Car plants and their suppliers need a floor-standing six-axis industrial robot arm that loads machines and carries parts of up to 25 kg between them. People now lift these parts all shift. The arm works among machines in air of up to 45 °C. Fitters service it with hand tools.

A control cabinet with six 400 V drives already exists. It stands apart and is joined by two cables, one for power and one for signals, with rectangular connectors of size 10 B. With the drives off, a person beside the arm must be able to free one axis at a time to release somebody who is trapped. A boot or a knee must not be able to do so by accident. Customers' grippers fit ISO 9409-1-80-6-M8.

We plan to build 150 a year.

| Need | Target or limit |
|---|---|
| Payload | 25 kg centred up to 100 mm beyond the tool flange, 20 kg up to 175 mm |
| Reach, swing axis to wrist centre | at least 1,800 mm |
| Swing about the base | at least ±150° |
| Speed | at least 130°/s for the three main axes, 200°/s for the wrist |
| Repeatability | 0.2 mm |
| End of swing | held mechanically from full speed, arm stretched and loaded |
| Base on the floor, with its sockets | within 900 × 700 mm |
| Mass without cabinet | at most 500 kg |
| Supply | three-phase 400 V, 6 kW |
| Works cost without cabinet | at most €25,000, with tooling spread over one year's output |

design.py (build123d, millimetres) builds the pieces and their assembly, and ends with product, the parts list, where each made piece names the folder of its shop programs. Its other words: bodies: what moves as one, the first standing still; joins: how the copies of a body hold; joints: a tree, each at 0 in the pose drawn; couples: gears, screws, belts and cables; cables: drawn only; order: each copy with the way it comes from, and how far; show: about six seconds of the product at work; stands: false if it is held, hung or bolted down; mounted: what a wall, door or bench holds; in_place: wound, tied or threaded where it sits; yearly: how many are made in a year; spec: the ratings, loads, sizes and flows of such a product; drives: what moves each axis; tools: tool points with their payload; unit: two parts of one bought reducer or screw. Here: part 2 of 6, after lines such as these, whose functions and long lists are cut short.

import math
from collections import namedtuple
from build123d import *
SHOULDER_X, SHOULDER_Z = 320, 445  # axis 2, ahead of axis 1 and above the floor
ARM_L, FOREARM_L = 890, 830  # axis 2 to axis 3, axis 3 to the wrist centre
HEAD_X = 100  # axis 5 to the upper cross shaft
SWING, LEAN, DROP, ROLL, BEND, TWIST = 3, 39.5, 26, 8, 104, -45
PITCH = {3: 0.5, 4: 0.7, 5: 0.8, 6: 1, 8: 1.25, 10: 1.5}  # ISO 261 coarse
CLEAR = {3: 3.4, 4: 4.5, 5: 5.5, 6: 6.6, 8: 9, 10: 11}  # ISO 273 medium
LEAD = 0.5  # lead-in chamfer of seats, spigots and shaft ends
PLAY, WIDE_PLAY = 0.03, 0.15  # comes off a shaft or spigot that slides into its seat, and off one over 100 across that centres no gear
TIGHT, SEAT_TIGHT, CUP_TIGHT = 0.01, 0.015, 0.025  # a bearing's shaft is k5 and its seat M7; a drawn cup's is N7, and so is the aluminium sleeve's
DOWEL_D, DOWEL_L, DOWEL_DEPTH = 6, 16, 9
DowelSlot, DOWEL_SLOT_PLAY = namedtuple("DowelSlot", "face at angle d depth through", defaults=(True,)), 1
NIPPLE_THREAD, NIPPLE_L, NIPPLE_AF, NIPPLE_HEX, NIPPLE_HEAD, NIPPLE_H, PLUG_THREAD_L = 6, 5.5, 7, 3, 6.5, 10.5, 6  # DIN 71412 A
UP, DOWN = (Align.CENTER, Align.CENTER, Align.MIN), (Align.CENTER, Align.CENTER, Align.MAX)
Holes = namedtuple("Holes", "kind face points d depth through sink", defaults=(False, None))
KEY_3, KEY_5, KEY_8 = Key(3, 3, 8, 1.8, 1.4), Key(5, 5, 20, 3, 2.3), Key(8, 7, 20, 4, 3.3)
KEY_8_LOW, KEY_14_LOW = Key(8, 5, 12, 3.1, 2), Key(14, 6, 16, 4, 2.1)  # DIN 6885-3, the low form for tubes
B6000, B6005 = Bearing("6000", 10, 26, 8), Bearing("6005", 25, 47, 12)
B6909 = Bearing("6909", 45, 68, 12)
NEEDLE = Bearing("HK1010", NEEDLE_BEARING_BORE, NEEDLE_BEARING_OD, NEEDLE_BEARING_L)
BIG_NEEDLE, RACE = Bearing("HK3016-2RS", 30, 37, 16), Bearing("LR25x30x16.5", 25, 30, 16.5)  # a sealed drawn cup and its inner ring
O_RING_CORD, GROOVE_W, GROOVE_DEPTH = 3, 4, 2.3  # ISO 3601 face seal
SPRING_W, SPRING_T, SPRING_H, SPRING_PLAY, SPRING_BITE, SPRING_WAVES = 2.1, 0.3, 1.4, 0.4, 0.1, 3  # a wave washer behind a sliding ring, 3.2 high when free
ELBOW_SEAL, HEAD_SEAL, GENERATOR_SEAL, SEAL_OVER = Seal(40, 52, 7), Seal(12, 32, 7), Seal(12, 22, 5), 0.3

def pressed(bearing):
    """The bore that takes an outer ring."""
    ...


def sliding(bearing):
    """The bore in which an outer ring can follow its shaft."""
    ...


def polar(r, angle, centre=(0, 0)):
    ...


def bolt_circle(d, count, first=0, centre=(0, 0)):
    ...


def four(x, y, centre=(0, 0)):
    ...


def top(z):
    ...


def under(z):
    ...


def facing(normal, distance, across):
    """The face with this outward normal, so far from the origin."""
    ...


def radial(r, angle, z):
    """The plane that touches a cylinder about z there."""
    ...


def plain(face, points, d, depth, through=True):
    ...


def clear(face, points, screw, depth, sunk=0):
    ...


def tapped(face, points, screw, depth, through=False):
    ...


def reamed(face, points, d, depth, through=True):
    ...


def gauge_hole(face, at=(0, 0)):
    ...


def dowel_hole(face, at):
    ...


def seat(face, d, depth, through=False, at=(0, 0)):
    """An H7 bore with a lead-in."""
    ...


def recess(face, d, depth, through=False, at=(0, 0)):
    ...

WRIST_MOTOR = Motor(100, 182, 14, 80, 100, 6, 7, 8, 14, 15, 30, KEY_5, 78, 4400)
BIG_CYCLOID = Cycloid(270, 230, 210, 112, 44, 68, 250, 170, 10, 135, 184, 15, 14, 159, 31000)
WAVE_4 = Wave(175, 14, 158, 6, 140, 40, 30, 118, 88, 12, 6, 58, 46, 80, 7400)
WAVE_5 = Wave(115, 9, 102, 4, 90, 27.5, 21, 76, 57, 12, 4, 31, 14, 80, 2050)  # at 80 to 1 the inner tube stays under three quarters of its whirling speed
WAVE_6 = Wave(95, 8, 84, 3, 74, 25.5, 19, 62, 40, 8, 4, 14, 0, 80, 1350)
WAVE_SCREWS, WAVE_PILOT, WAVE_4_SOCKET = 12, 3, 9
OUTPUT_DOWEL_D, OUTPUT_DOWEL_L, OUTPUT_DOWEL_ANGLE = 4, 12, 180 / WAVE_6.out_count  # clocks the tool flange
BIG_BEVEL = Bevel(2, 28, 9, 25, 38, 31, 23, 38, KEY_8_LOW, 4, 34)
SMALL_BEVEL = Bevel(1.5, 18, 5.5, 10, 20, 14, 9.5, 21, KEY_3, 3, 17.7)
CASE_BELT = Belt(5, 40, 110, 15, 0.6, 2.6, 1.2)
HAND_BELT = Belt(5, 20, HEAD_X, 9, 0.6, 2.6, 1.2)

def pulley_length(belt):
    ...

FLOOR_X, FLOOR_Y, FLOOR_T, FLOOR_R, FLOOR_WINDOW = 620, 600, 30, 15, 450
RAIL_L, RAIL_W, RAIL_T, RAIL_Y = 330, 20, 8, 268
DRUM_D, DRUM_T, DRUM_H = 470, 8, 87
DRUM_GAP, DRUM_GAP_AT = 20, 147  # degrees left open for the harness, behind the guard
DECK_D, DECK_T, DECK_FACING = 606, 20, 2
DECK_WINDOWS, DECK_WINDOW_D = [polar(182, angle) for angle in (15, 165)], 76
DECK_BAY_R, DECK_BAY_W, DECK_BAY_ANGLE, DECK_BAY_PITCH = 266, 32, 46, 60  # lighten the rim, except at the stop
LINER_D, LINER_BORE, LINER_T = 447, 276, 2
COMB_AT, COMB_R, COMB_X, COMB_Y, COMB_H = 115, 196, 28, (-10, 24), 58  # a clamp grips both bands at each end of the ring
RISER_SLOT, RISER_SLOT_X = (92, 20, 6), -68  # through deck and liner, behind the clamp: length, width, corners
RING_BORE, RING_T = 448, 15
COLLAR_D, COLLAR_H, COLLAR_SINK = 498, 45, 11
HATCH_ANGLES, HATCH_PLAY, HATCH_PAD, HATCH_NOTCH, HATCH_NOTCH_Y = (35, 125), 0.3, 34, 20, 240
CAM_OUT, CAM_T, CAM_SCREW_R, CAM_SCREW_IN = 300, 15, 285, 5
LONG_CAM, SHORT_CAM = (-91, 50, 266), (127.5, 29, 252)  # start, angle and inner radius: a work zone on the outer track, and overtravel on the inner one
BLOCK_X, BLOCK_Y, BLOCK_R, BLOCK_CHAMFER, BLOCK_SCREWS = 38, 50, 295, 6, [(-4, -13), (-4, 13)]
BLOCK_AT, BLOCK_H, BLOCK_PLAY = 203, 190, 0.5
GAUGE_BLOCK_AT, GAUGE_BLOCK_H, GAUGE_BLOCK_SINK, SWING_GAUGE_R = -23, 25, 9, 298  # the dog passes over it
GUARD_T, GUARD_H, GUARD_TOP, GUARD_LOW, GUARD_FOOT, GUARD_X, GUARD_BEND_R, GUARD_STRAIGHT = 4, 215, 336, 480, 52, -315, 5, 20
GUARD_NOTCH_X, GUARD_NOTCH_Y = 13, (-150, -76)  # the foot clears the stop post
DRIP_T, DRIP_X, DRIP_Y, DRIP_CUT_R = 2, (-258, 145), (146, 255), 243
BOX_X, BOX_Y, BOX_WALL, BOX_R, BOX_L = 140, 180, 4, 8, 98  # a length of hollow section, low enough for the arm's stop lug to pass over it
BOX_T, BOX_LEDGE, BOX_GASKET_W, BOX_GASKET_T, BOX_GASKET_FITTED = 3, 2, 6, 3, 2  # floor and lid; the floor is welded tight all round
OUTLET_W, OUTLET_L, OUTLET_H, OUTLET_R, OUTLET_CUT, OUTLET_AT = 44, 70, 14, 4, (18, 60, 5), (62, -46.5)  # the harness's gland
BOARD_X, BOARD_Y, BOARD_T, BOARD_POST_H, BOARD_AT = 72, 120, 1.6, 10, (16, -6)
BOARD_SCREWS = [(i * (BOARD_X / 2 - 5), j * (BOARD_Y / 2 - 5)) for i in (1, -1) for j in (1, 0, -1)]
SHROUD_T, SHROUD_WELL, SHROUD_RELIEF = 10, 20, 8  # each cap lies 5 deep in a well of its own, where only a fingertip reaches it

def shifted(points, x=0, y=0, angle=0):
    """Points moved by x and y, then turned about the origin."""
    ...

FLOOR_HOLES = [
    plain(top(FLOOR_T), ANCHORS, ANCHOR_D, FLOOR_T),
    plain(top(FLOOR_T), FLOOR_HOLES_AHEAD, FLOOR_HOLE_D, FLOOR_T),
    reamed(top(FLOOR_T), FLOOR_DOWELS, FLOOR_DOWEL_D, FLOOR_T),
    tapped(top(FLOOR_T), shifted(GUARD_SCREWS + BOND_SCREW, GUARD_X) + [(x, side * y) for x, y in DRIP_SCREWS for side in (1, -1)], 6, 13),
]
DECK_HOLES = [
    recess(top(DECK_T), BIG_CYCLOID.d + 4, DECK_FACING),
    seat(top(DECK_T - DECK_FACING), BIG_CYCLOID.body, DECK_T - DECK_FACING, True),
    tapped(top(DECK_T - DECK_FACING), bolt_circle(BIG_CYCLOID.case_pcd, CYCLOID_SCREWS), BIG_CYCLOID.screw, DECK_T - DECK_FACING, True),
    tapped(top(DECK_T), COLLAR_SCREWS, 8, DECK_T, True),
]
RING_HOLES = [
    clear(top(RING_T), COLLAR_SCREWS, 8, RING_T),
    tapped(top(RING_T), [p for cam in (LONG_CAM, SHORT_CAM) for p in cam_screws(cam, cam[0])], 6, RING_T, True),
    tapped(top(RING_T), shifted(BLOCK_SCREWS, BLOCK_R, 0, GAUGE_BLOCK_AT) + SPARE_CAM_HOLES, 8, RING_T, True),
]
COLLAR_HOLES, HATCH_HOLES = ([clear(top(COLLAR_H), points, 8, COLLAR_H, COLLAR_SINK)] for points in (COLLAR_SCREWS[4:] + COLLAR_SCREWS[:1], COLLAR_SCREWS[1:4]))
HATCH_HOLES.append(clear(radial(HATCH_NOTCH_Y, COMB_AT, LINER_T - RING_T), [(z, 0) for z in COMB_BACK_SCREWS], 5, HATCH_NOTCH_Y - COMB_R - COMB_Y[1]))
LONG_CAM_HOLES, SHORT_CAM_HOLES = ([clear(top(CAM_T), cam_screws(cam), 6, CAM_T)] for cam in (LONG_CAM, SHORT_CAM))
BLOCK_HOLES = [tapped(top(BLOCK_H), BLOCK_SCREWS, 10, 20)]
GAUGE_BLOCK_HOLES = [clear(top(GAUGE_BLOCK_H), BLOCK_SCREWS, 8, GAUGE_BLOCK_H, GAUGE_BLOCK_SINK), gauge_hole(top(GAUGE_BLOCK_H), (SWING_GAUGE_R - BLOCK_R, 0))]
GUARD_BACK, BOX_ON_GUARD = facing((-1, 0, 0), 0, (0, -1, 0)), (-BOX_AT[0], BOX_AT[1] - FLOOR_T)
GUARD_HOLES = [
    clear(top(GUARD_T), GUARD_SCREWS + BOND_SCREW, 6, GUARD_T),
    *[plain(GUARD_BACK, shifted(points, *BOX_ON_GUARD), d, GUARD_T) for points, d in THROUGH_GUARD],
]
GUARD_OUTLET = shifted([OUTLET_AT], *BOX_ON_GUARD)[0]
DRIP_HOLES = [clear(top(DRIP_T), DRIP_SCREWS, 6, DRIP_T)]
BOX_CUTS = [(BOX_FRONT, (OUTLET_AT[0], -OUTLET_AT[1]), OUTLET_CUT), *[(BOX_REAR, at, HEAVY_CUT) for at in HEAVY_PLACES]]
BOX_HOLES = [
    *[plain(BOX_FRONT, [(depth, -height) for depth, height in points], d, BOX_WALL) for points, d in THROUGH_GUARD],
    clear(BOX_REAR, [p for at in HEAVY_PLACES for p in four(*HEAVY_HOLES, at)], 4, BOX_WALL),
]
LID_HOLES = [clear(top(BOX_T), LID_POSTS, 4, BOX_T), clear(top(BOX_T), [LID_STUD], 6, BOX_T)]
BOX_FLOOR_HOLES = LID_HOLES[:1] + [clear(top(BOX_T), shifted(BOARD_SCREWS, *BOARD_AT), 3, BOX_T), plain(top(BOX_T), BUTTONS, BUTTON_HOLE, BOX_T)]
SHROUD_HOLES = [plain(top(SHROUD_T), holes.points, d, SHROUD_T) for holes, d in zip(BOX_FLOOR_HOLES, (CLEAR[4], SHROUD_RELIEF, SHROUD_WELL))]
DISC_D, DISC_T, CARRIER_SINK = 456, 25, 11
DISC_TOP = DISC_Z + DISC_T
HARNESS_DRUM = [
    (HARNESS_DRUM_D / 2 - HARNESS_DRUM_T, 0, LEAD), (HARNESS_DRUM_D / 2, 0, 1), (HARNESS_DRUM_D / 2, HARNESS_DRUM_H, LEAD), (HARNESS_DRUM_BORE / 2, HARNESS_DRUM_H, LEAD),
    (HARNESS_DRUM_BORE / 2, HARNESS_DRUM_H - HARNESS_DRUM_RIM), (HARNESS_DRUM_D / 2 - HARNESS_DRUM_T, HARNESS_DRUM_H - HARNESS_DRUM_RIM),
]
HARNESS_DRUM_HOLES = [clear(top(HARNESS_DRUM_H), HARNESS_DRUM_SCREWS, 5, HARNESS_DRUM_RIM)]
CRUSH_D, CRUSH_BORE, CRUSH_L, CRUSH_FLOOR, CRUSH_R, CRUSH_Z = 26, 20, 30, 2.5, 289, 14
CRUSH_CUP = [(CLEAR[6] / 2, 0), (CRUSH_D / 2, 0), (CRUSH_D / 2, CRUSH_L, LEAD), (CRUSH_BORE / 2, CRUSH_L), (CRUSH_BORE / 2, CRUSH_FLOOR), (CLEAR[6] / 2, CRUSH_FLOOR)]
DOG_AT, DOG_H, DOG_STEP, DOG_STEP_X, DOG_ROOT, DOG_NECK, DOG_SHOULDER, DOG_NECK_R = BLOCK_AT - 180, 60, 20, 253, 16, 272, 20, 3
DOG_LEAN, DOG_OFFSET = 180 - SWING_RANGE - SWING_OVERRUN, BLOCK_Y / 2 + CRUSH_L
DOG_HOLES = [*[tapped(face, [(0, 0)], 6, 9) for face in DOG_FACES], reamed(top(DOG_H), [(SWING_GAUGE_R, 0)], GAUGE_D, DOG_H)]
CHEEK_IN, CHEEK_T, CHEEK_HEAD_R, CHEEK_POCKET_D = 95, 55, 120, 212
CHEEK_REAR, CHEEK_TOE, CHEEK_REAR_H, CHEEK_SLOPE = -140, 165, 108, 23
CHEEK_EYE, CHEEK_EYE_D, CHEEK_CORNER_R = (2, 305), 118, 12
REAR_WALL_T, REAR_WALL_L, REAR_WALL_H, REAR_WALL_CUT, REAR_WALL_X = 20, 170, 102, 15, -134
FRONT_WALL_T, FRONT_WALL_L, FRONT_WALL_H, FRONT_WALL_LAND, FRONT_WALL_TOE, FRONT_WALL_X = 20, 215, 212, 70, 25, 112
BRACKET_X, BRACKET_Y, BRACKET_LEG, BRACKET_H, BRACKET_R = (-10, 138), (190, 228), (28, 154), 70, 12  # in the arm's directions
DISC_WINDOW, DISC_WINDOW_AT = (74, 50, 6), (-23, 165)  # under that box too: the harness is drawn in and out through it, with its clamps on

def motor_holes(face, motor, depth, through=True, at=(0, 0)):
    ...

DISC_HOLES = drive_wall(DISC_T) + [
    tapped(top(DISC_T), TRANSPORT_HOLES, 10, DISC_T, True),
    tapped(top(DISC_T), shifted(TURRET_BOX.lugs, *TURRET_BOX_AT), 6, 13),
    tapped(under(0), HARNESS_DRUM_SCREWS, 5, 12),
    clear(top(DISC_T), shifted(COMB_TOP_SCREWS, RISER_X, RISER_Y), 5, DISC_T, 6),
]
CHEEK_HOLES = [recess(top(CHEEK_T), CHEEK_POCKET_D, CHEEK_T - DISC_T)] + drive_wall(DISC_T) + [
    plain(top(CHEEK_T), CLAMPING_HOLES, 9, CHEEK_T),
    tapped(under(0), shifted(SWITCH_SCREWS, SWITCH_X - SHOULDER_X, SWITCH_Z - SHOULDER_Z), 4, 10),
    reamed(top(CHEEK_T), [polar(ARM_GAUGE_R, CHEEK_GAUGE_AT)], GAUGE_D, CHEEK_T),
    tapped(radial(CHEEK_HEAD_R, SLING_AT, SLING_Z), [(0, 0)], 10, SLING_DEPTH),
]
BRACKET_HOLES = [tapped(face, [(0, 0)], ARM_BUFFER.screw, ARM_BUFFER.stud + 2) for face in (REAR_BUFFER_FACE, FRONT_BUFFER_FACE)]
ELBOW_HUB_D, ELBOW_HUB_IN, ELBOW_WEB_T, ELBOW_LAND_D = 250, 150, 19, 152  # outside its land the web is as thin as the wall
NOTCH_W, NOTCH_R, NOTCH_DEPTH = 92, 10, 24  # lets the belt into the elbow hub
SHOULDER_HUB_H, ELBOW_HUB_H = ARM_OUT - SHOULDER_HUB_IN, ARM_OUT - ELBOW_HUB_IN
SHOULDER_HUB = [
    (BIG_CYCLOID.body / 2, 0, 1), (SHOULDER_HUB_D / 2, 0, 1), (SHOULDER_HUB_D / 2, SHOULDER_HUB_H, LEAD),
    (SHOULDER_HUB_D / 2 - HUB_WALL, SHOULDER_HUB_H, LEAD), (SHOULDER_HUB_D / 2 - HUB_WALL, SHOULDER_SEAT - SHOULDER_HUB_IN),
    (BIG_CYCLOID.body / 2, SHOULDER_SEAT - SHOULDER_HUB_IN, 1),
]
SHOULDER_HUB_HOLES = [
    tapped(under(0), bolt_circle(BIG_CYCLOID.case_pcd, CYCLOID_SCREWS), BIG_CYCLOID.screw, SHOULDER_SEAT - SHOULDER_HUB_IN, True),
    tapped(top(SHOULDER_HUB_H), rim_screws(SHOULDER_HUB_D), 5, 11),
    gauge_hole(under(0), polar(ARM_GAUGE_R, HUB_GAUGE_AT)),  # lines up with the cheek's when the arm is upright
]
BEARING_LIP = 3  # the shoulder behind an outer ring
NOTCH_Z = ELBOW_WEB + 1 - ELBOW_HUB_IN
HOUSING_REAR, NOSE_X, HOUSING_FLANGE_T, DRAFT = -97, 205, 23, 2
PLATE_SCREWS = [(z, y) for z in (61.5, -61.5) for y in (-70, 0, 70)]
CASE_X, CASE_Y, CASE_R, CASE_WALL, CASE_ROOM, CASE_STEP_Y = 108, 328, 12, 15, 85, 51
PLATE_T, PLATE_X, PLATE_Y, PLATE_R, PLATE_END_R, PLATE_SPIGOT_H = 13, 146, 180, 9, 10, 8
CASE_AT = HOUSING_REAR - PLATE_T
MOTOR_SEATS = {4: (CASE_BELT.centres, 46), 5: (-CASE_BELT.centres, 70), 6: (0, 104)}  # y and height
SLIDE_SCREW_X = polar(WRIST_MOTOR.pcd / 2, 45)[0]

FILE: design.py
WINDOW_D, WINDOW_CAP_T, WINDOWS = 26, 6.5, [(-55, 17), (55, 41)]  # at the middle of each belt's span, to guide it and to try its tension
CASE_SIDE = facing((-1, 0, 0), CASE_X / 2, (0, -1, 0))
CASE_SCREWS, CASE_DOWELS = four(41, 146), [(46, 130), (46, -130)]
PLATE_SLOT = DowelSlot(under(0), CASE_DOWELS[1], 90, DOWEL_D, PLATE_T)
PULLEY_4_X, PULLEY_5_X, COUPLING_X = -108, -138, -168.1  # the front end of each
# The bellows takes 0.2 of offset, 1 degree and 1 of end float between motor 6 and the central shaft. The motor's hub is clamped last, through a plugged hole
COUPLING_D, COUPLING_L, COUPLING_HUB, COUPLING_SHAFT_L, BELLOWS_BORE, BELLOWS_FOLDS = 32, 41, 13, 12, 21, 5
COUPLING_SLIT, COUPLING_SCREW_AT, COUPLING_SCREW_SEAT, COUPLING_SINK, ACCESS_PLUG = 1, 11, 4, 7.4, 8
COUPLING_CLAMP_AT = 90 - ROLL - BEND - 180 / SMALL_BEVEL.teeth  # its screws face that hole
COUPLING_FACES = [radial(COUPLING_D / 2, COUPLING_CLAMP_AT + 90, z) for z in (COUPLING_HUB / 2, COUPLING_L - COUPLING_HUB / 2)]
COUPLING_HOLES = [Holes("drill", face, [(0, -COUPLING_SCREW_AT)], CLEAR[4], COUPLING_D / 2, True, (COUPLING_SINK, COUPLING_D / 2 - COUPLING_SCREW_SEAT)) for face in COUPLING_FACES]
COUPLING_THREADS = [Holes("drill", face.offset(-(COUPLING_D + COUPLING_SLIT) / 2), [(0, -COUPLING_SCREW_AT)], 4, COUPLING_HUB) for face in COUPLING_FACES]
PLATE_SEAT_L = B6909.w + 1  # reducer 4 alone locates the drive tube, so the rear bearing stays clear of its lip; the plate goes over it warm
PLATE_HOLES = [
    seat(under(-PLATE_SPIGOT_H), pressed(B6909), PLATE_SEAT_L),
    recess(under(PLATE_SEAT_L - PLATE_SPIGOT_H), B6909.d - 2 * BEARING_LIP, PLATE_T + PLATE_SPIGOT_H - PLATE_SEAT_L, True),
    clear(under(0), PLATE_SCREWS, 8, PLATE_T),
    clear(under(0), CASE_SCREWS, 8, PLATE_T, 8),
    reamed(under(0), CASE_DOWELS[:1], DOWEL_D, PLATE_T),
]
CASE_HOLES = [
    tapped(under(0), CASE_SCREWS, 8, 17),
    reamed(under(0), CASE_DOWELS, DOWEL_D, DOWEL_DEPTH, False),
    seat(top(MOTOR_SEATS[6][1]), WRIST_MOTOR.spigot, MOTOR_SEATS[6][1] - MOTOR_SEATS[5][1] + CASE_WALL, True),
    motor_holes(top(MOTOR_SEATS[6][1]), WRIST_MOTOR, 14, False),
    *[seat(CASE_SIDE, WINDOW_D, (CASE_X - CASE_ROOM) / 2, True, at) for at in WINDOWS],
    tapped(CASE_SIDE, [(COUPLING_SCREW_AT, CASE_AT - COUPLING_X + COUPLING_L - COUPLING_HUB / 2)], ACCESS_PLUG, (CASE_X - WRIST_MOTOR.spigot) / 2 + 3, True),
    *[tapped(top(height), [(side * SLIDE_SCREW_X, y + math.copysign(1, y) * out * SLIDE_SCREW_X) for side in (1, -1)], 5, depth, out < 0)
      for y, height in (MOTOR_SEATS[4], MOTOR_SEATS[5]) for out, depth in ((1, 13), (-1, CASE_WALL))],
]
WASHER_D, WASHER_T = 20, 2  # dry-running thrust washers of the central shaft; the coupling is clamped to leave 0.1 of end float
DRIVE_TUBE_X, DRIVE_TUBE_D, DRIVE_TUBE_BORE = PULLEY_4_X - pulley_length(CASE_BELT), 50, 32
DRIVE_SOCKET_X, DRIVE_SOCKET_L = NOSE_X - WAVE_4.depth - WAVE_4_SOCKET, 24
DRIVE_TUBE_L = DRIVE_SOCKET_X + DRIVE_SOCKET_L - DRIVE_TUBE_X
DRIVE_TUBE = [(r, x - DRIVE_TUBE_X, *c) for r, x, *c in [
    (DRIVE_TUBE_BORE / 2, DRIVE_TUBE_X + BIG_NEEDLE.w), (pressed(BIG_NEEDLE) / 2, DRIVE_TUBE_X + BIG_NEEDLE.w),
    (pressed(BIG_NEEDLE) / 2, DRIVE_TUBE_X, LEAD),  # both rings of the inner tube's rear bearing turn under the belt's pull, so both are pressed; it floats on its needles
    ((B6909.bore - PLAY) / 2, DRIVE_TUBE_X, LEAD), ((B6909.bore - PLAY) / 2, PULLEY_4_X), ((B6909.bore + TIGHT) / 2, PULLEY_4_X + 1),
    ((B6909.bore + TIGHT) / 2, HOUSING_REAR + PLATE_SPIGOT_H), (DRIVE_TUBE_D / 2, HOUSING_REAR + PLATE_SPIGOT_H),
    (DRIVE_TUBE_D / 2, DRIVE_SOCKET_X), ((B6909.bore - PLAY) / 2, DRIVE_SOCKET_X), ((B6909.bore - PLAY) / 2, DRIVE_SOCKET_X + DRIVE_SOCKET_L, LEAD),
    (DRIVE_TUBE_BORE / 2, DRIVE_SOCKET_X + DRIVE_SOCKET_L),
]]
DRIVE_TUBE_KEYS = [(KEY_14_LOW, B6909.bore, DRIVE_TUBE_L - DRIVE_SOCKET_L / 2), (KEY_8_LOW, B6909.bore, BIG_NEEDLE.w + KEY_8_LOW.length / 2)]

# ---------------------------------------------------------------- forearm
OUTPUT_4_X = NOSE_X + WAVE_4.out_z
ROOT_HUB_D, ROOT_HUB_T, ROOT_SKIRT, ROOT_SKIRT_T, ROOT_PILOT = 176, 19, 14, 3, 60
ROOT_HUB = [
    (ROOT_PILOT / 2, 0, LEAD), (WAVE_4.out_d / 2, 0), (WAVE_4.out_d / 2, -WAVE_PILOT, LEAD), (ROOT_HUB_D / 2 - ROOT_SKIRT_T, -WAVE_PILOT),
    (ROOT_HUB_D / 2 - ROOT_SKIRT_T, -ROOT_SKIRT, LEAD), (ROOT_HUB_D / 2, -ROOT_SKIRT, LEAD), (ROOT_HUB_D / 2, ROOT_HUB_T, 3), (ROOT_PILOT / 2, ROOT_HUB_T, LEAD),
]
ROOT_PCD = 132
ROOT_SCREWS, ROOT_DOWEL = bolt_circle(ROOT_PCD, 8, 22.5), polar(ROOT_PCD / 2, 180)
ROOT_HUB_HOLES = [
    clear(top(ROOT_HUB_T), bolt_circle(WAVE_4.out_pcd, WAVE_4.out_count), WAVE_4.out_screw, ROOT_HUB_T, 7),
    tapped(top(ROOT_HUB_T), ROOT_SCREWS, 8, ROOT_HUB_T + WAVE_PILOT, True),
    dowel_hole(top(ROOT_HUB_T), ROOT_DOWEL),
    gauge_hole(radial(ROOT_HUB_D / 2, 0, ROOT_HUB_T / 2)),
]
TUBE_D, TUBE_WALL, TUBE_SPIGOT_H, TUBE_PLAY = 101.6, 4, 4, 0.6  # precision tube EN 10305-1
TUBE_SPIGOT = TUBE_D - 2 * TUBE_WALL - TUBE_PLAY
ROOT_X, ROOT_D, ROOT_T, ROOT_BORE = OUTPUT_4_X + ROOT_HUB_T, 150, 12, 46
ROOT_FLANGE = [
    (ROOT_BORE / 2, -TUBE_SPIGOT_H, LEAD), ((ROOT_PILOT - PLAY) / 2, -TUBE_SPIGOT_H, LEAD), ((ROOT_PILOT - PLAY) / 2, 0), (ROOT_D / 2, 0, LEAD),
    (ROOT_D / 2, ROOT_T, 1), (TUBE_SPIGOT / 2, ROOT_T), (TUBE_SPIGOT / 2, ROOT_T + TUBE_SPIGOT_H, 1), (ROOT_BORE / 2, ROOT_T + TUBE_SPIGOT_H, LEAD),
]
ROOT_FLANGE_HOLES = [clear(top(ROOT_T), ROOT_SCREWS, 8, ROOT_T)]
ROOT_SLOT = DowelSlot(under(0), ROOT_DOWEL, 0, DOWEL_D, ROOT_T)
NECK_X, EAR_T, EAR_D, EAR_W, EAR_H, EAR_R = -130, 15, 110, 50, 146, 9
EAR_DOWEL = (0, 62)
EAR_SCREWS = four(13, EAR_DOWEL[1])
TUBE_L = FOREARM_L + NECK_X - EAR_T - ROOT_X - ROOT_T
SLEEVE_D, SLEEVE_COLLAR_D, SLEEVE_COLLAR_T, SLEEVE_PILOT_L = 70, 80, 5, 10
EAR_HOLES = [
    seat(under(0), SLEEVE_D, EAR_T + TUBE_SPIGOT_H, True),
    clear(top(EAR_T), EAR_SCREWS, 8, EAR_T),
]
EAR_SLOT = DowelSlot(under(0), EAR_DOWEL, 90, DOWEL_D, EAR_T)
SLEEVE_L = -NECK_X - BIG_BEVEL.back
SLEEVE = [
    (B6005.d / 2 - BEARING_LIP, -SLEEVE_PILOT_L, LEAD), ((SLEEVE_D - PLAY) / 2, -SLEEVE_PILOT_L, 1), ((SLEEVE_D - PLAY) / 2, 0), (SLEEVE_COLLAR_D / 2 - 0.5, 0),
    (SLEEVE_COLLAR_D / 2 - 0.5, SLEEVE_COLLAR_T, LEAD), ((SLEEVE_D - PLAY) / 2, SLEEVE_COLLAR_T), ((SLEEVE_D - PLAY) / 2, SLEEVE_L, 1),
    (pressed(B6005) / 2, SLEEVE_L, LEAD), (pressed(B6005) / 2, SLEEVE_L - B6005.w), (B6005.d / 2 - BEARING_LIP, SLEEVE_L - B6005.w),
]
KEEPER, KEEPER_R = (12, 4.3, 1), 28  # two large washers hold the front bearing on its lip, which locates the inner tube
SLEEVE_HOLES = [tapped(top(SLEEVE_L), bolt_circle(2 * KEEPER_R, 2, 90), 4, 9)]
INNER_TUBE_D, INNER_TUBE_BORE, INNER_TUBE_X = 28, 13, PULLEY_5_X - pulley_length(CASE_BELT)  # straightened to 0.1 and balanced
INNER_TUBE_L = FOREARM_L - BIG_BEVEL.front - INNER_TUBE_X
INNER_REAR_L, INNER_FRONT_L = DRIVE_TUBE_X + RACE.w - INNER_TUBE_X, BIG_BEVEL.back + B6005.w - BIG_BEVEL.front
INNER_TUBE = [
    (INNER_TUBE_BORE / 2, NEEDLE.w), (pressed(NEEDLE) / 2, NEEDLE.w), (pressed(NEEDLE) / 2, 0, LEAD), ((RACE.bore + TIGHT) / 2, 0, LEAD),
    ((RACE.bore + TIGHT) / 2, INNER_REAR_L), (INNER_TUBE_D / 2, INNER_REAR_L), (INNER_TUBE_D / 2, INNER_TUBE_L - INNER_FRONT_L),
    ((B6005.bore + TIGHT) / 2, INNER_TUBE_L - INNER_FRONT_L), ((B6005.bore + TIGHT) / 2, INNER_TUBE_L, LEAD), (pressed(NEEDLE) / 2, INNER_TUBE_L, LEAD),
    (pressed(NEEDLE) / 2, INNER_TUBE_L - NEEDLE.w), (INNER_TUBE_BORE / 2, INNER_TUBE_L - NEEDLE.w),
]
INNER_TUBE_KEYS = [(KEY_8_LOW, RACE.bore, z) for z in (17, INNER_TUBE_L - 7.5)]
# A greased bronze bush steadies the central shaft half way. Two screws through the inner tube's wall end in its holes, and keep it there
BUSH_D, BUSH_BORE, BUSH_L, BUSH_PEG, PEG_SEAT = 12.85, 10.1, 20, 4.1, (10, 0.5)
BUSH = [(BUSH_BORE / 2, 0), (BUSH_D / 2, 0), (BUSH_D / 2, BUSH_L, 0.3), (BUSH_BORE / 2, BUSH_L, 0.3)]
BUSH_HOLES = [plain(radial(BUSH_D / 2, 0, BUSH_L / 2), [(0, 0)], BUSH_PEG, BUSH_D)]
PEG_SEATS = [recess(radial(INNER_TUBE_D / 2, angle, INNER_TUBE_L / 2), *PEG_SEAT) for angle in (0, 180)]
PEG_HOLES = [tapped(spot.face.offset(-spot.depth), spot.points, 4, (INNER_TUBE_D - INNER_TUBE_BORE) / 2, True) for spot in PEG_SEATS]
CENTRAL_X = COUPLING_X - COUPLING_SHAFT_L
CENTRAL_L = FOREARM_L - SMALL_BEVEL.front - CENTRAL_X
CENTRAL_SHAFT = [(0, 0), (NEEDLE.bore / 2, 0, LEAD), (NEEDLE.bore / 2, CENTRAL_L, LEAD), (0, CENTRAL_L)]
CENTRAL_KEYS = [(KEY_3, NEEDLE.bore, z) for z in (7, CENTRAL_L - 6)]

# ---------------------------------------------------------------- wrist
# The carrier stands like the elbow housing, with the wrist centre at its origin.
BARREL_D, BARREL_NEAR, BARREL_FAR, BARREL_ROOM, BARREL_ROOM_Y = 122, 66, 56, 102, (-36, 42)
NECK_D, NECK_TAPER_X = 98, -92
NECK_GROOVE_W, NECK_GROOVE_END, NECK_GROOVE_FLOOR = 6, -96, 47
BARREL_GAUGE_Y = -48
GAP_RING_D, GAP_RING_T, GAP_RING_STRETCH, GAP_RING_PLAY = 129, 8, 3, 0.5  # a rubber ring on the barrel shields the gap to the side housing
LUG_X, LUG_TOE, LUG_BLEND_R = -108, (-88, 40), 2
CARRIER_NEAR, CARRIER_FAR = facing((0, -1, 0), BARREL_NEAR, (1, 0, 0)), facing((0, 1, 0), BARREL_FAR, (1, 0, 0))
CARRIER_BACK = facing((-1, 0, 0), -NECK_X, (0, 1, 0))
FAR_COVER_T, FAR_COVER_SPIGOT, FAR_COVER_BOSS, FAR_COVER_DISH = 6, 5, 38, 3
FAR_COVER_SCREWS, FAR_COVER_PORTS = bolt_circle(106, 6), bolt_circle(66, 2, 90)
CARRIER_HOLES = [
    seat(CARRIER_NEAR, WAVE_5.body, BARREL_NEAR + BARREL_ROOM_Y[0], True),
    tapped(CARRIER_NEAR, bolt_circle(WAVE_5.pcd, WAVE_SCREWS), WAVE_5.screw, 9),
    seat(CARRIER_FAR, WAVE_5.body, BARREL_FAR - BARREL_ROOM_Y[1], True),
    tapped(CARRIER_FAR, FAR_COVER_SCREWS, 5, 9),
    recess(CARRIER_BACK, SLEEVE_COLLAR_D, SLEEVE_COLLAR_T),
    seat(CARRIER_BACK.offset(-SLEEVE_COLLAR_T), SLEEVE_D, SLEEVE_L - SLEEVE_COLLAR_T + 4, True),
    tapped(CARRIER_BACK, EAR_SCREWS, 8, 13),
    dowel_hole(CARRIER_BACK, EAR_DOWEL),
    gauge_hole(under(-BARREL_D / 2), (0, -BARREL_GAUGE_Y)),
]
FAR_COVER_H = BARREL_FAR - SMALL_BEVEL.back
FAR_COVER = [
    (0, -FAR_COVER_T), (BARREL_D / 2 - 1, -FAR_COVER_T, 2), (BARREL_D / 2 - 1, 0), ((WAVE_5.body - PLAY) / 2, 0), ((WAVE_5.body - PLAY) / 2, FAR_COVER_SPIGOT, LEAD),
    (FAR_COVER_BOSS / 2, FAR_COVER_SPIGOT), (FAR_COVER_BOSS / 2, FAR_COVER_H, 1), (sliding(B6000) / 2, FAR_COVER_H, LEAD), (sliding(B6000) / 2, FAR_COVER_H - B6000.w),
    (B6000.d / 2 - BEARING_LIP, FAR_COVER_H - B6000.w), (B6000.d / 2 - BEARING_LIP, FAR_COVER_H - B6000.w - FAR_COVER_DISH), (0, FAR_COVER_H - B6000.w - FAR_COVER_DISH),
]
FAR_COVER_HOLES = [
    clear(under(-FAR_COVER_T), FAR_COVER_SCREWS, 5, FAR_COVER_T),
    tapped(under(-FAR_COVER_T), FAR_COVER_PORTS, NIPPLE_THREAD, FAR_COVER_T + FAR_COVER_SPIGOT, True),
]
OUTPUT_5_Z = BARREL_NEAR + WAVE_5.out_z
SIDE_Z, SIDE_H, SIDE_R, SIDE_TOP, SIDE_WALL, SIDE_FLOOR, SIDE_SKIRT_D = 68, 55, 63, 144, 11, 31, 118
SIDE_CORNERS, SIDE_END_R, SIDE_ROOM_END = (22, 8), 12, 127  # front and rear corner
SIDE_SEAT = OUTPUT_5_Z - SIDE_Z
PORT_D, PORT_H, PORT_AT, KEY_PORT_D, KEY_PORT_UP = 52, 5, (HEAD_X, 27.5), 10, 8.5
CAP_D, CAP_T, CAP_WALL, CAP_OVER = 42, 7, 1.3, 0.4  # a steel cup of 0.5 in a rubber skin of 0.8, which the bore squeezes by a quarter; drawn as one
SIDE_SCREWS = [polar(SIDE_R - 5.5, a) for a in (90, 180, 270)] + [(x, side * (SIDE_R - 5.5)) for x in (61, 122) for side in (1, -1)]
HEAD_PCD, HEAD_SPIGOT, HEAD_SPIGOT_H, CROSS_BORE, HEAD_WASHER = 52, 38, 4, HEAD_SEAL.d, (16, 8.4, 1.6)
HEAD_SCREWS, HEAD_DOWEL = bolt_circle(HEAD_PCD, 4, 45), (HEAD_PCD / 2, 0)  # the dowel keeps axis 6 pointing at axis 5
SIDE_PORT = Plane((PORT_AT[0], SIDE_R + PORT_H, PORT_AT[1]), x_dir=(0, 0, 1), z_dir=(0, 1, 0))
SIDE_HOLES = [
    recess(under(0), SIDE_SKIRT_D, SIDE_SEAT - WAVE_PILOT),
    seat(under(SIDE_SEAT - WAVE_PILOT), WAVE_5.out_d, WAVE_PILOT),
    seat(under(0), HEAD_SPIGOT, SIDE_SEAT, at=(HEAD_X, 0)),
    *[seat(under(SIDE_SEAT), sliding(B6000), B6000.w + SPRING_H, at=(x, 0)) for x in (0, HEAD_X)],  # a wave washer takes up the length of each cross shaft
    plain(top(SIDE_FLOOR), [(0, 0), (HEAD_X, 0)], B6000.d - 2 * BEARING_LIP, SIDE_FLOOR - SIDE_SEAT - B6000.w - SPRING_H),
    clear(top(SIDE_FLOOR), bolt_circle(WAVE_5.out_pcd, WAVE_5.out_count), WAVE_5.out_screw, SIDE_FLOOR - SIDE_SEAT),
    clear(top(SIDE_FLOOR), shifted(HEAD_SCREWS, HEAD_X), 8, SIDE_FLOOR),
    tapped(top(SIDE_H), SIDE_SCREWS, 4, 10),
    seat(SIDE_PORT, CAP_D, CAP_T),
    plain(SIDE_PORT.offset(-CAP_T), [(KEY_PORT_UP, 0)], KEY_PORT_D, SIDE_WALL + PORT_H - CAP_T),
    gauge_hole(radial(SIDE_R, -90, (SIDE_SEAT + SIDE_FLOOR) / 2)),
]
SIDE_SLOT = DowelSlot(under(0), (HEAD_X + HEAD_DOWEL[0], 0), 0, DOWEL_D, DOWEL_DEPTH, False)
HAND_PULLEY_Z = SIDE_Z + SIDE_FLOOR + 1
CROSS_Z, CROSS_D = -SMALL_BEVEL.back - B6000.w, 12
CROSS_L = HAND_PULLEY_Z + pulley_length(HAND_BELT) - CROSS_Z
CROSS_SHAFT = [(r, z - CROSS_Z, *c) for r, z, *c in [
    (0, CROSS_Z), ((B6000.bore + TIGHT) / 2, CROSS_Z, LEAD), ((B6000.bore + TIGHT) / 2, -SMALL_BEVEL.front), (CROSS_D / 2, -SMALL_BEVEL.front),
    (CROSS_D / 2, OUTPUT_5_Z), ((B6000.bore + TIGHT) / 2, OUTPUT_5_Z), ((B6000.bore + TIGHT) / 2, CROSS_Z + CROSS_L, LEAD), (0, CROSS_Z + CROSS_L),
]]
CROSS_KEYS = [(KEY_3, B6000.bore, z) for z in (B6000.w + 5.5, CROSS_L - 8)]
# The head's seal and the fifth reducer's inner one run on a hard, ground track (DIN 3760). Each goes on over a sleeve that covers keyway and shoulder
CROSS_TRACK = [z - CROSS_Z for z in (SIDE_Z + HEAD_SPIGOT_H - HEAD_SEAL.w, OUTPUT_5_Z - 1)]
# The head has the apex of the last gears at its origin, and axis 6 along x.
HEAD_D, HEAD_TOP, HEAD_LOW, HEAD_LOW_R, HEAD_CONE_X, BRIDGE_D, HEAD_ROOM, HEAD_ROOM_X = 100, 48, -24, 28, -9, 68, 40, -17
HEAD_CROWN, HEAD_BLEND_R = 2.5, 3
HEAD_PORTS, HEAD_GAUGE_X = [facing((0, side, 0), HEAD_D / 2, (1, 0, 0)) for side in (1, -1)], 30
HEAD_FRONT = facing((1, 0, 0), HEAD_TOP, (0, 1, 0))
HEAD_HOLES = [
    seat(HEAD_FRONT, WAVE_6.body, WAVE_6.depth + 0.5),
    recess(HEAD_FRONT.offset(-WAVE_6.depth - 0.5), HEAD_ROOM, HEAD_TOP - WAVE_6.depth - 0.5 - HEAD_ROOM_X),
    tapped(HEAD_FRONT, bolt_circle(WAVE_6.pcd, WAVE_SCREWS), WAVE_6.screw, 9.5),
    seat(top(SIDE_Z + HEAD_SPIGOT_H), CROSS_BORE, SIDE_Z + HEAD_SPIGOT_H + SMALL_BEVEL.back),
    seat(top(-SMALL_BEVEL.back), sliding(B6000), B6000.w),
    recess(top(CROSS_Z), B6000.d - 2 * BEARING_LIP + 2, 2),
    tapped(top(SIDE_Z), HEAD_SCREWS, 8, 25),
    dowel_hole(top(SIDE_Z), HEAD_DOWEL),
    gauge_hole(under(-HEAD_D / 2), (HEAD_GAUGE_X, 0)),
    *[plain(face, [(0, 0)], NIPPLE_THREAD - PITCH[NIPPLE_THREAD], (HEAD_D - HEAD_ROOM) / 2 + 1) for face in HEAD_PORTS],
    *[tapped(face, [(0, 0)], NIPPLE_THREAD, PLUG_THREAD_L + 2) for face in HEAD_PORTS],
]
# Tool flange ISO 9409-1-80-6-M8
OUTPUT_6_X = HEAD_TOP + WAVE_6.out_z
FLANGE_D, FLANGE_H, FLANGE_T, FLANGE_NECK, FLANGE_PILOT, FLANGE_FLOOR, FLANGE_PIN = 100, 31, 18, 68, 50, 8, 8
FLANGE_SCREWS, FLANGE_PIN_AT, FLANGE_GAUGE_AT = bolt_circle(80, 6, 30), [(40, 0)], 60
TOOL_FLANGE = [
    (0, 0), (WAVE_6.out_d / 2, 0), (WAVE_6.out_d / 2, -WAVE_PILOT, LEAD), (FLANGE_NECK / 2, -WAVE_PILOT, LEAD), (FLANGE_NECK / 2, FLANGE_H - FLANGE_T),
    (FLANGE_D / 2, FLANGE_H - FLANGE_T, 1), (FLANGE_D / 2, FLANGE_H, 1), (FLANGE_PILOT / 2, FLANGE_H, LEAD), (FLANGE_PILOT / 2, FLANGE_FLOOR), (0, FLANGE_FLOOR),
]
FLANGE_HOLES = [
    clear(top(FLANGE_FLOOR), bolt_circle(WAVE_6.out_pcd, WAVE_6.out_count), WAVE_6.out_screw, FLANGE_FLOOR),
    tapped(top(FLANGE_H), FLANGE_SCREWS, 8, FLANGE_T, True),
    reamed(top(FLANGE_H), FLANGE_PIN_AT, FLANGE_PIN, 9, False),
    gauge_hole(radial(FLANGE_D / 2, FLANGE_GAUGE_AT, FLANGE_H - FLANGE_T / 2)),
]
FLANGE_SLOT = DowelSlot(under(0), polar(WAVE_6.out_pcd / 2, -OUTPUT_DOWEL_ANGLE), -OUTPUT_DOWEL_ANGLE, OUTPUT_DOWEL_D, FLANGE_FLOOR)
ADAPTER_D, ADAPTER_T, ADAPTER_EAR, ADAPTER_EAR_D, ADAPTER_PAD, ADAPTER_PAD_D, ADAPTER_PAD_H, ADAPTER_SPIGOT_H = 104, 16, (0, 68), 44, (0, -40), 88, 6, 4
ADAPTER_SLOT = DowelSlot(top(ADAPTER_T), FLANGE_PIN_AT[0], 0, FLANGE_PIN, ADAPTER_T)
ADAPTER_HOLES = [
    clear(top(ADAPTER_T + ADAPTER_PAD_H), FLANGE_SCREWS, 8, ADAPTER_T + ADAPTER_PAD_H, ADAPTER_PAD_H + 8.5),
    plain(top(ADAPTER_T), [ADAPTER_EAR], 14, ADAPTER_T),
    tapped(top(ADAPTER_T + ADAPTER_PAD_H), [(-20, -66), (20, -66)], 8, ADAPTER_T + ADAPTER_PAD_H, True),
]


# ================================================================ features
def drill(patterns):
    """Cuts hole patterns into the part that is being built."""
    for p in patterns:
        with Locations(*[p.face.location * Pos(x, y) for x, y in p.points]):
            Cylinder(p.d / 2, p.depth, align=DOWN, mode=Mode.SUBTRACT)
            if p.sink:
                Cylinder(p.sink[0] / 2, p.sink[1], align=DOWN, mode=Mode.SUBTRACT)
            if p.kind == "tap" and not p.through:
                Cylinder((p.d - PITCH[p.d]) / 2, p.depth + 2 * PITCH[p.d], align=DOWN, mode=Mode.SUBTRACT)
            if p.kind == "seat":
                Cone(p.d / 2, p.d / 2 + LEAD, LEAD, align=DOWN, mode=Mode.SUBTRACT)


def chamfered(profile):
    """The corners of a turned outline, with its chamfers."""
    points = []
    for before, (r, z, *size), after in zip(profile[-1:] + profile, profile, profile[1:] + profile[:1]):
        ends = [Vector(r, z) + (Vector(*p[:2]) - Vector(r, z)).normalized() * size[0] for p in (before, after)] if size else [Vector(r, z)]
        points += [(p.X, p.Y) for p in ends]
    return points


def lathe_sketch(profile, plane=Plane.XZ):
    with BuildSketch(plane) as outline:
        Polygon(*chamfered(profile), align=None)
    return outline.sketch


def tube(outer, inner, z0, z1):
    return [(inner / 2, z0), (outer / 2, z0), (outer / 2, z1), (inner / 2, z1)]


def turned(profile, holes=(), keys=()):
    """A turned piece with its drilled holes, and its keyways toward +x."""
    with BuildPart() as piece:
        revolve(lathe_sketch(profile), Axis.Z)
        drill(holes)
        for key, shaft, z in keys:
            with BuildSketch(Plane((shaft / 2 - key.shaft_depth, 0, z), x_dir=(0, 0, 1), z_dir=(1, 0, 0))):
                SlotOverall(key.length, key.w)
            extrude(amount=key.h, mode=Mode.SUBTRACT)
    return piece.part


def plate(outline, thickness, holes=()):
    with BuildPart() as piece:
        extrude(outline, amount=thickness, dir=(0, 0, 1))
        drill(holes)
    return piece.part


def disc_outline(d, bore=0, holes=(), hole_d=0):
    with BuildSketch() as outline:
        Circle(d / 2)
        if bore:
            Circle(bore / 2, mode=Mode.SUBTRACT)
        if holes:
            with Locations(*holes):
                Circle(hole_d / 2, mode=Mode.SUBTRACT)
    return outline.sketch


def sector_outline(inner, outer, first, last):
    with BuildSketch() as outline:
        with BuildLine():
            RadiusArc(polar(outer, first), polar(outer, last), -outer)
            Line(polar(outer, last), polar(inner, last))
            RadiusArc(polar(inner, last), polar(inner, first), inner)
            Line(polar(inner, first), polar(outer, first))
        make_face()
    return outline.sketch


def o_ring_groove(bore, z):
    middle = bore + O_RING_CORD
    return lathe_sketch(tube(middle + GROOVE_W, middle - GROOVE_W, z - GROOVE_DEPTH, z))


def dowel_slot(slot):
    with BuildSketch(slot.face) as outline:
        with Locations(slot.at):
            SlotCenterToCenter(DOWEL_SLOT_PLAY, slot.d, rotation=slot.angle)
    return outline.sketch


def spigot(d, z, h):
    """A spigot with its lead-in, standing on z; h is negative if it hangs."""
    return lathe_sketch([(0, z), (d / 2, z), (d / 2, z + h, LEAD), (0, z + h)])


# ================================================================ base
def floor_outline():
    with BuildSketch() as outline:
        RectangleRounded(FLOOR_X, FLOOR_Y, FLOOR_R)
        Circle(FLOOR_WINDOW / 2, mode=Mode.SUBTRACT)
    return outline.sketch


def make_floor_plate():
    return plate(floor_outline(), FLOOR_T, FLOOR_HOLES)


def make_foot_rail():
    with BuildPart() as rail:
        Box(RAIL_L, RAIL_W, RAIL_T, align=UP)
    return rail.part


def make_pedestal_drum():
    with BuildPart() as drum:
        revolve(lathe_sketch(tube(DRUM_D, DRUM_D - 2 * DRUM_T, 0, DRUM_H)), Axis.Z, 360 - DRUM_GAP)
    return drum.part


def riser_slot():
    """Lets the harness up through deck and liner."""
    with BuildSketch() as slot:
        with Locations(Rot(0, 0, COMB_AT - 90) * Pos(RISER_SLOT_X, COMB_R)):
            RectangleRounded(*RISER_SLOT)
    return slot.sketch

def deck_outline():
    with BuildLine() as bay:
        CenterArc((0, 0), DECK_BAY_R, -DECK_BAY_ANGLE / 2, DECK_BAY_ANGLE)
    with BuildSketch() as outline:
        add(disc_outline(DECK_D, 0, DECK_WINDOWS, DECK_WINDOW_D))
        add(riser_slot(), mode=Mode.SUBTRACT)
        with PolarLocations(BLOCK_R, 1, BLOCK_AT):
            Rectangle(BLOCK_X, BLOCK_Y, mode=Mode.SUBTRACT)
        with PolarLocations(0, 360 // DECK_BAY_PITCH - 1, BLOCK_AT + DECK_BAY_PITCH, 360 - DECK_BAY_PITCH):
            SlotArc(bay.edge(), DECK_BAY_W, mode=Mode.SUBTRACT)
    return outline.sketch


def make_pedestal_deck():
    return plate(deck_outline(), DECK_T, DECK_HOLES)


def make_harness_liner():
    return plate(disc_outline(LINER_D, LINER_BORE) - riser_slot(), LINER_T)


def ring_outline():
    with BuildSketch() as outline:
        add(disc_outline(DECK_D, RING_BORE))
        with PolarLocations(BLOCK_R, 1, BLOCK_AT):
            Rectangle(BLOCK_X + 2 * BLOCK_PLAY, BLOCK_Y + 2 * BLOCK_PLAY, mode=Mode.SUBTRACT)
    return outline.sketch


def make_ring_plate():
    return plate(ring_outline(), RING_T, RING_HOLES)


def make_ring_collar():
    with BuildSketch() as outline:
        add(disc_outline(COLLAR_D, RING_BORE))
        add(sector_outline(RING_BORE / 4, COLLAR_D, *HATCH_ANGLES), mode=Mode.SUBTRACT)
    return plate(outline.sketch, COLLAR_H, COLLAR_HOLES)


def hatch_outline():
    """With a pad inside for the clamp, and a notch outside for the heads of its screws."""
    width = (COLLAR_D - RING_BORE) / 2
    with BuildSketch() as outline:
        add(sector_outline(RING_BORE / 2, COLLAR_D / 2, HATCH_ANGLES[0] + HATCH_PLAY, HATCH_ANGLES[1] - HATCH_PLAY))
        with PolarLocations(COMB_R + COMB_Y[1], 1, COMB_AT):
            Rectangle(width / 2, HATCH_PAD, align=(Align.MIN, Align.CENTER))
        with PolarLocations(HATCH_NOTCH_Y, 1, COMB_AT):
            RectangleRounded(width, HATCH_NOTCH, HATCH_NOTCH / 5, align=(Align.MIN, Align.CENTER), mode=Mode.SUBTRACT)
    return outline.sketch


def make_collar_hatch():
    return plate(hatch_outline(), COLLAR_H, HATCH_HOLES)


def cam_outline(cam):
    _, angle, inner = cam
    return sector_outline(inner, CAM_OUT, 0, angle)


def make_long_cam():
    return plate(cam_outline(LONG_CAM), CAM_T, LONG_CAM_HOLES)


def make_short_cam():
    return plate(cam_outline(SHORT_CAM), CAM_T, SHORT_CAM_HOLES)


def block_outline():
    with BuildSketch() as outline:
        Rectangle(BLOCK_X, BLOCK_Y)
        chamfer(outline.vertices().group_by(Axis.X)[-1], BLOCK_CHAMFER)
    return outline.sketch


def make_ring_block():
    return plate(block_outline(), BLOCK_H, BLOCK_HOLES)


def make_gauge_block():
    return plate(block_outline(), GAUGE_BLOCK_H, GAUGE_BLOCK_HOLES)


def guard_notch():
    with BuildSketch() as notch:
        with Locations((GUARD_NOTCH_X, GUARD_NOTCH_Y[0])):
            RectangleRounded(GUARD_FOOT, GUARD_NOTCH_Y[1] - GUARD_NOTCH_Y[0], GUARD_T, align=Align.MIN)
    return notch.sketch


def make_guard():
    with BuildPart() as guard:
        with BuildSketch(Plane.XZ) as section:
            Polygon((0, 0), (GUARD_FOOT, 0), (GUARD_FOOT, GUARD_T), (GUARD_T, GUARD_T), (GUARD_T, GUARD_H), (0, GUARD_H), align=None)
            fillet(section.vertices().sort_by_distance((GUARD_T, GUARD_T))[0], GUARD_BEND_R)
            fillet(section.vertices().sort_by_distance((0, 0))[0], GUARD_BEND_R + GUARD_T)
        extrude(amount=GUARD_LOW / 2, both=True)
        with BuildSketch(Plane.YZ):
            for side in (1, -1):
                corner = [(side * GUARD_LOW / 2, GUARD_STRAIGHT), (side * GUARD_LOW / 2, GUARD_H), (side * GUARD_TOP / 2, GUARD_H)]
                Polygon(*corner[::side], align=None)
        extrude(amount=GUARD_T, mode=Mode.SUBTRACT)
        with BuildSketch(GUARD_BACK):
            with Locations(GUARD_OUTLET):
                RectangleRounded(*OUTLET_CUT)
        extrude(amount=-GUARD_T, mode=Mode.SUBTRACT)
        extrude(guard_notch(), amount=GUARD_T, mode=Mode.SUBTRACT)
        drill(GUARD_HOLES)
    return guard.part


def make_drip_sheet():
    with BuildSketch() as outline:
        with Locations((DRIP_X[0], DRIP_Y[0])):
            Rectangle(DRIP_X[1] - DRIP_X[0], DRIP_Y[1] - DRIP_Y[0], align=Align.MIN)
        Circle(DRIP_CUT_R, mode=Mode.SUBTRACT)
    return plate(outline.sketch, DRIP_T, DRIP_HOLES)


def box_outline(inset=0):
    with BuildSketch() as outline:
        RectangleRounded(BOX_X - 2 * inset, BOX_Y - 2 * inset, BOX_R - inset)
    return outline.sketch


def make_connector_box():
    with BuildPart() as box:
        with BuildSketch(top(BOX_T)):
            add(box_outline())
            add(box_outline(BOX_WALL), mode=Mode.SUBTRACT)
        extrude(amount=BOX_L)
        for face, place, size in BOX_CUTS:
            with BuildSketch(face):
                with Locations(place):
                    RectangleRounded(*size)
            extrude(amount=-BOX_WALL, mode=Mode.SUBTRACT)
        drill(BOX_HOLES)
    return box.part


def make_box_floor():
    return plate(box_outline(BOX_LEDGE), BOX_T, BOX_FLOOR_HOLES)


def make_button_shroud():
    return plate(box_outline(BOX_LEDGE), SHROUD_T, SHROUD_HOLES)


def make_box_gasket():
    with BuildSketch() as outline:
        add(box_outline())
        add(box_outline(BOX_GASKET_W), mode=Mode.SUBTRACT)
    return plate(outline.sketch, BOX_GASKET_T)


def make_box_lid():
    return plate(box_outline(), BOX_T, LID_HOLES)


def make_brake_board():
    with BuildSketch() as outline:
        Rectangle(BOARD_X, BOARD_Y)
    return plate(outline.sketch, BOARD_T, [plain(top(BOARD_T), BOARD_SCREWS, 3.2, BOARD_T)])


# ================================================================ turret
def turret_outline():
    with BuildSketch() as outline:
        Circle(DISC_D / 2)
        with Locations(DISC_WINDOW_AT):
            RectangleRounded(*DISC_WINDOW, mode=Mode.SUBTRACT)
    return outline.sketch


def make_turret_disc():
    with BuildPart() as disc:
        extrude(turret_outline(), amount=DISC_T)
        drill(DISC_HOLES)
        revolve(o_ring_groove(BIG_CYCLOID.o_ring, DISC_T), Axis.Z, mode=Mode.SUBTRACT)
    return disc.part


def make_harness_drum():
    return turned(HARNESS_DRUM, HARNESS_DRUM_HOLES)


def dog_outline():
    flank = shifted([(DOG_NECK, DOG_SHOULDER), (DOG_NECK, DOG_OFFSET), (CRUSH_R + CRUSH_D / 2, DOG_OFFSET)], angle=-DOG_LEAN)
    other = [(x, -y) for x, y in flank[::-1]]
    with BuildSketch() as outline:
        Polygon(polar(DISC_D / 2, -DOG_ROOT), *flank, *other, polar(DISC_D / 2, DOG_ROOT), align=None)
        fillet([outline.vertices().sort_by_distance(neck)[0] for neck in (flank[1], other[1])], DOG_NECK_R)
        Circle(DISC_D / 2, mode=Mode.SUBTRACT)
    return outline.sketch


def make_stop_dog():
    with BuildPart() as dog:
        extrude(dog_outline(), amount=DOG_H)
        Box(2 * DOG_STEP_X, DISC_D, DOG_STEP, align=UP, mode=Mode.SUBTRACT)
        drill(DOG_HOLES)
    return dog.part


def make_crush_cup():
    return turned(CRUSH_CUP)


def cheek_outline():
    def spot(x, z):
        return (x - SHOULDER_X, SHOULDER_Z - z)

    heel, toe, crest = spot(CHEEK_REAR, DISC_TOP), spot(CHEEK_TOE, DISC_TOP), spot(CHEEK_REAR, DISC_TOP + CHEEK_REAR_H)
    chin = polar(CHEEK_HEAD_R, math.degrees(math.atan2(toe[1], toe[0]) - math.acos(CHEEK_HEAD_R / math.hypot(*toe))))
    with BuildSketch() as outline:
        Polygon(heel, crest, (0, crest[1] + crest[0] * math.tan(math.radians(CHEEK_SLOPE))), chin, toe, align=None)
        Circle(CHEEK_HEAD_R)
        fillet(outline.vertices().sort_by_distance(crest)[0], CHEEK_CORNER_R)
        with Locations(spot(*CHEEK_EYE)):
            Circle(CHEEK_EYE_D / 2, mode=Mode.SUBTRACT)
    return outline.sketch


def make_turret_cheek():
    with BuildPart() as cheek:
        extrude(cheek_outline(), amount=CHEEK_T)
        drill(CHEEK_HOLES)
        revolve(o_ring_groove(BIG_CYCLOID.o_ring, DISC_T), Axis.Z, mode=Mode.SUBTRACT)
    return cheek.part


def make_rear_wall():
    with BuildSketch() as outline:
        Rectangle(REAR_WALL_L, REAR_WALL_H, align=Align.MIN)
        chamfer(outline.vertices().sort_by_distance((REAR_WALL_L, REAR_WALL_H))[0], REAR_WALL_CUT)
    return plate(outline.sketch, REAR_WALL_T)


def make_front_wall():
    with BuildSketch() as outline:
        Polygon((0, 0), (FRONT_WALL_L, 0), (FRONT_WALL_L, FRONT_WALL_TOE), (FRONT_WALL_LAND, FRONT_WALL_H), (0, FRONT_WALL_H), align=None)
    return plate(outline.sketch, FRONT_WALL_T)


def bracket_outline():
    (x0, x1), (y0, y1), (leg_x, leg_y) = BRACKET_X, BRACKET_Y, BRACKET_LEG
    with BuildSketch() as outline:
        Polygon((x0, leg_y), (leg_x, leg_y), (leg_x, y0), (x1, y0), (x1, y1), (x0, y1), align=None)
        fillet(outline.vertices().sort_by_distance((leg_x, y0))[0], BRACKET_R)
    return outline.sketch


def make_buffer_bracket():
    return plate(bracket_outline(), BRACKET_H, BRACKET_HOLES)


# ================================================================ upper arm
def make_shoulder_hub():
    return turned(SHOULDER_HUB, SHOULDER_HUB_HOLES)


def notch_outline():
    with BuildSketch(Plane.YZ.offset(-ELBOW_HUB_D / 2)) as outline:
        with Locations((0, NOTCH_Z + ELBOW_HUB_H / 2)):
            RectangleRounded(NOTCH_W, ELBOW_HUB_H, NOTCH_R)
    return outline.sketch
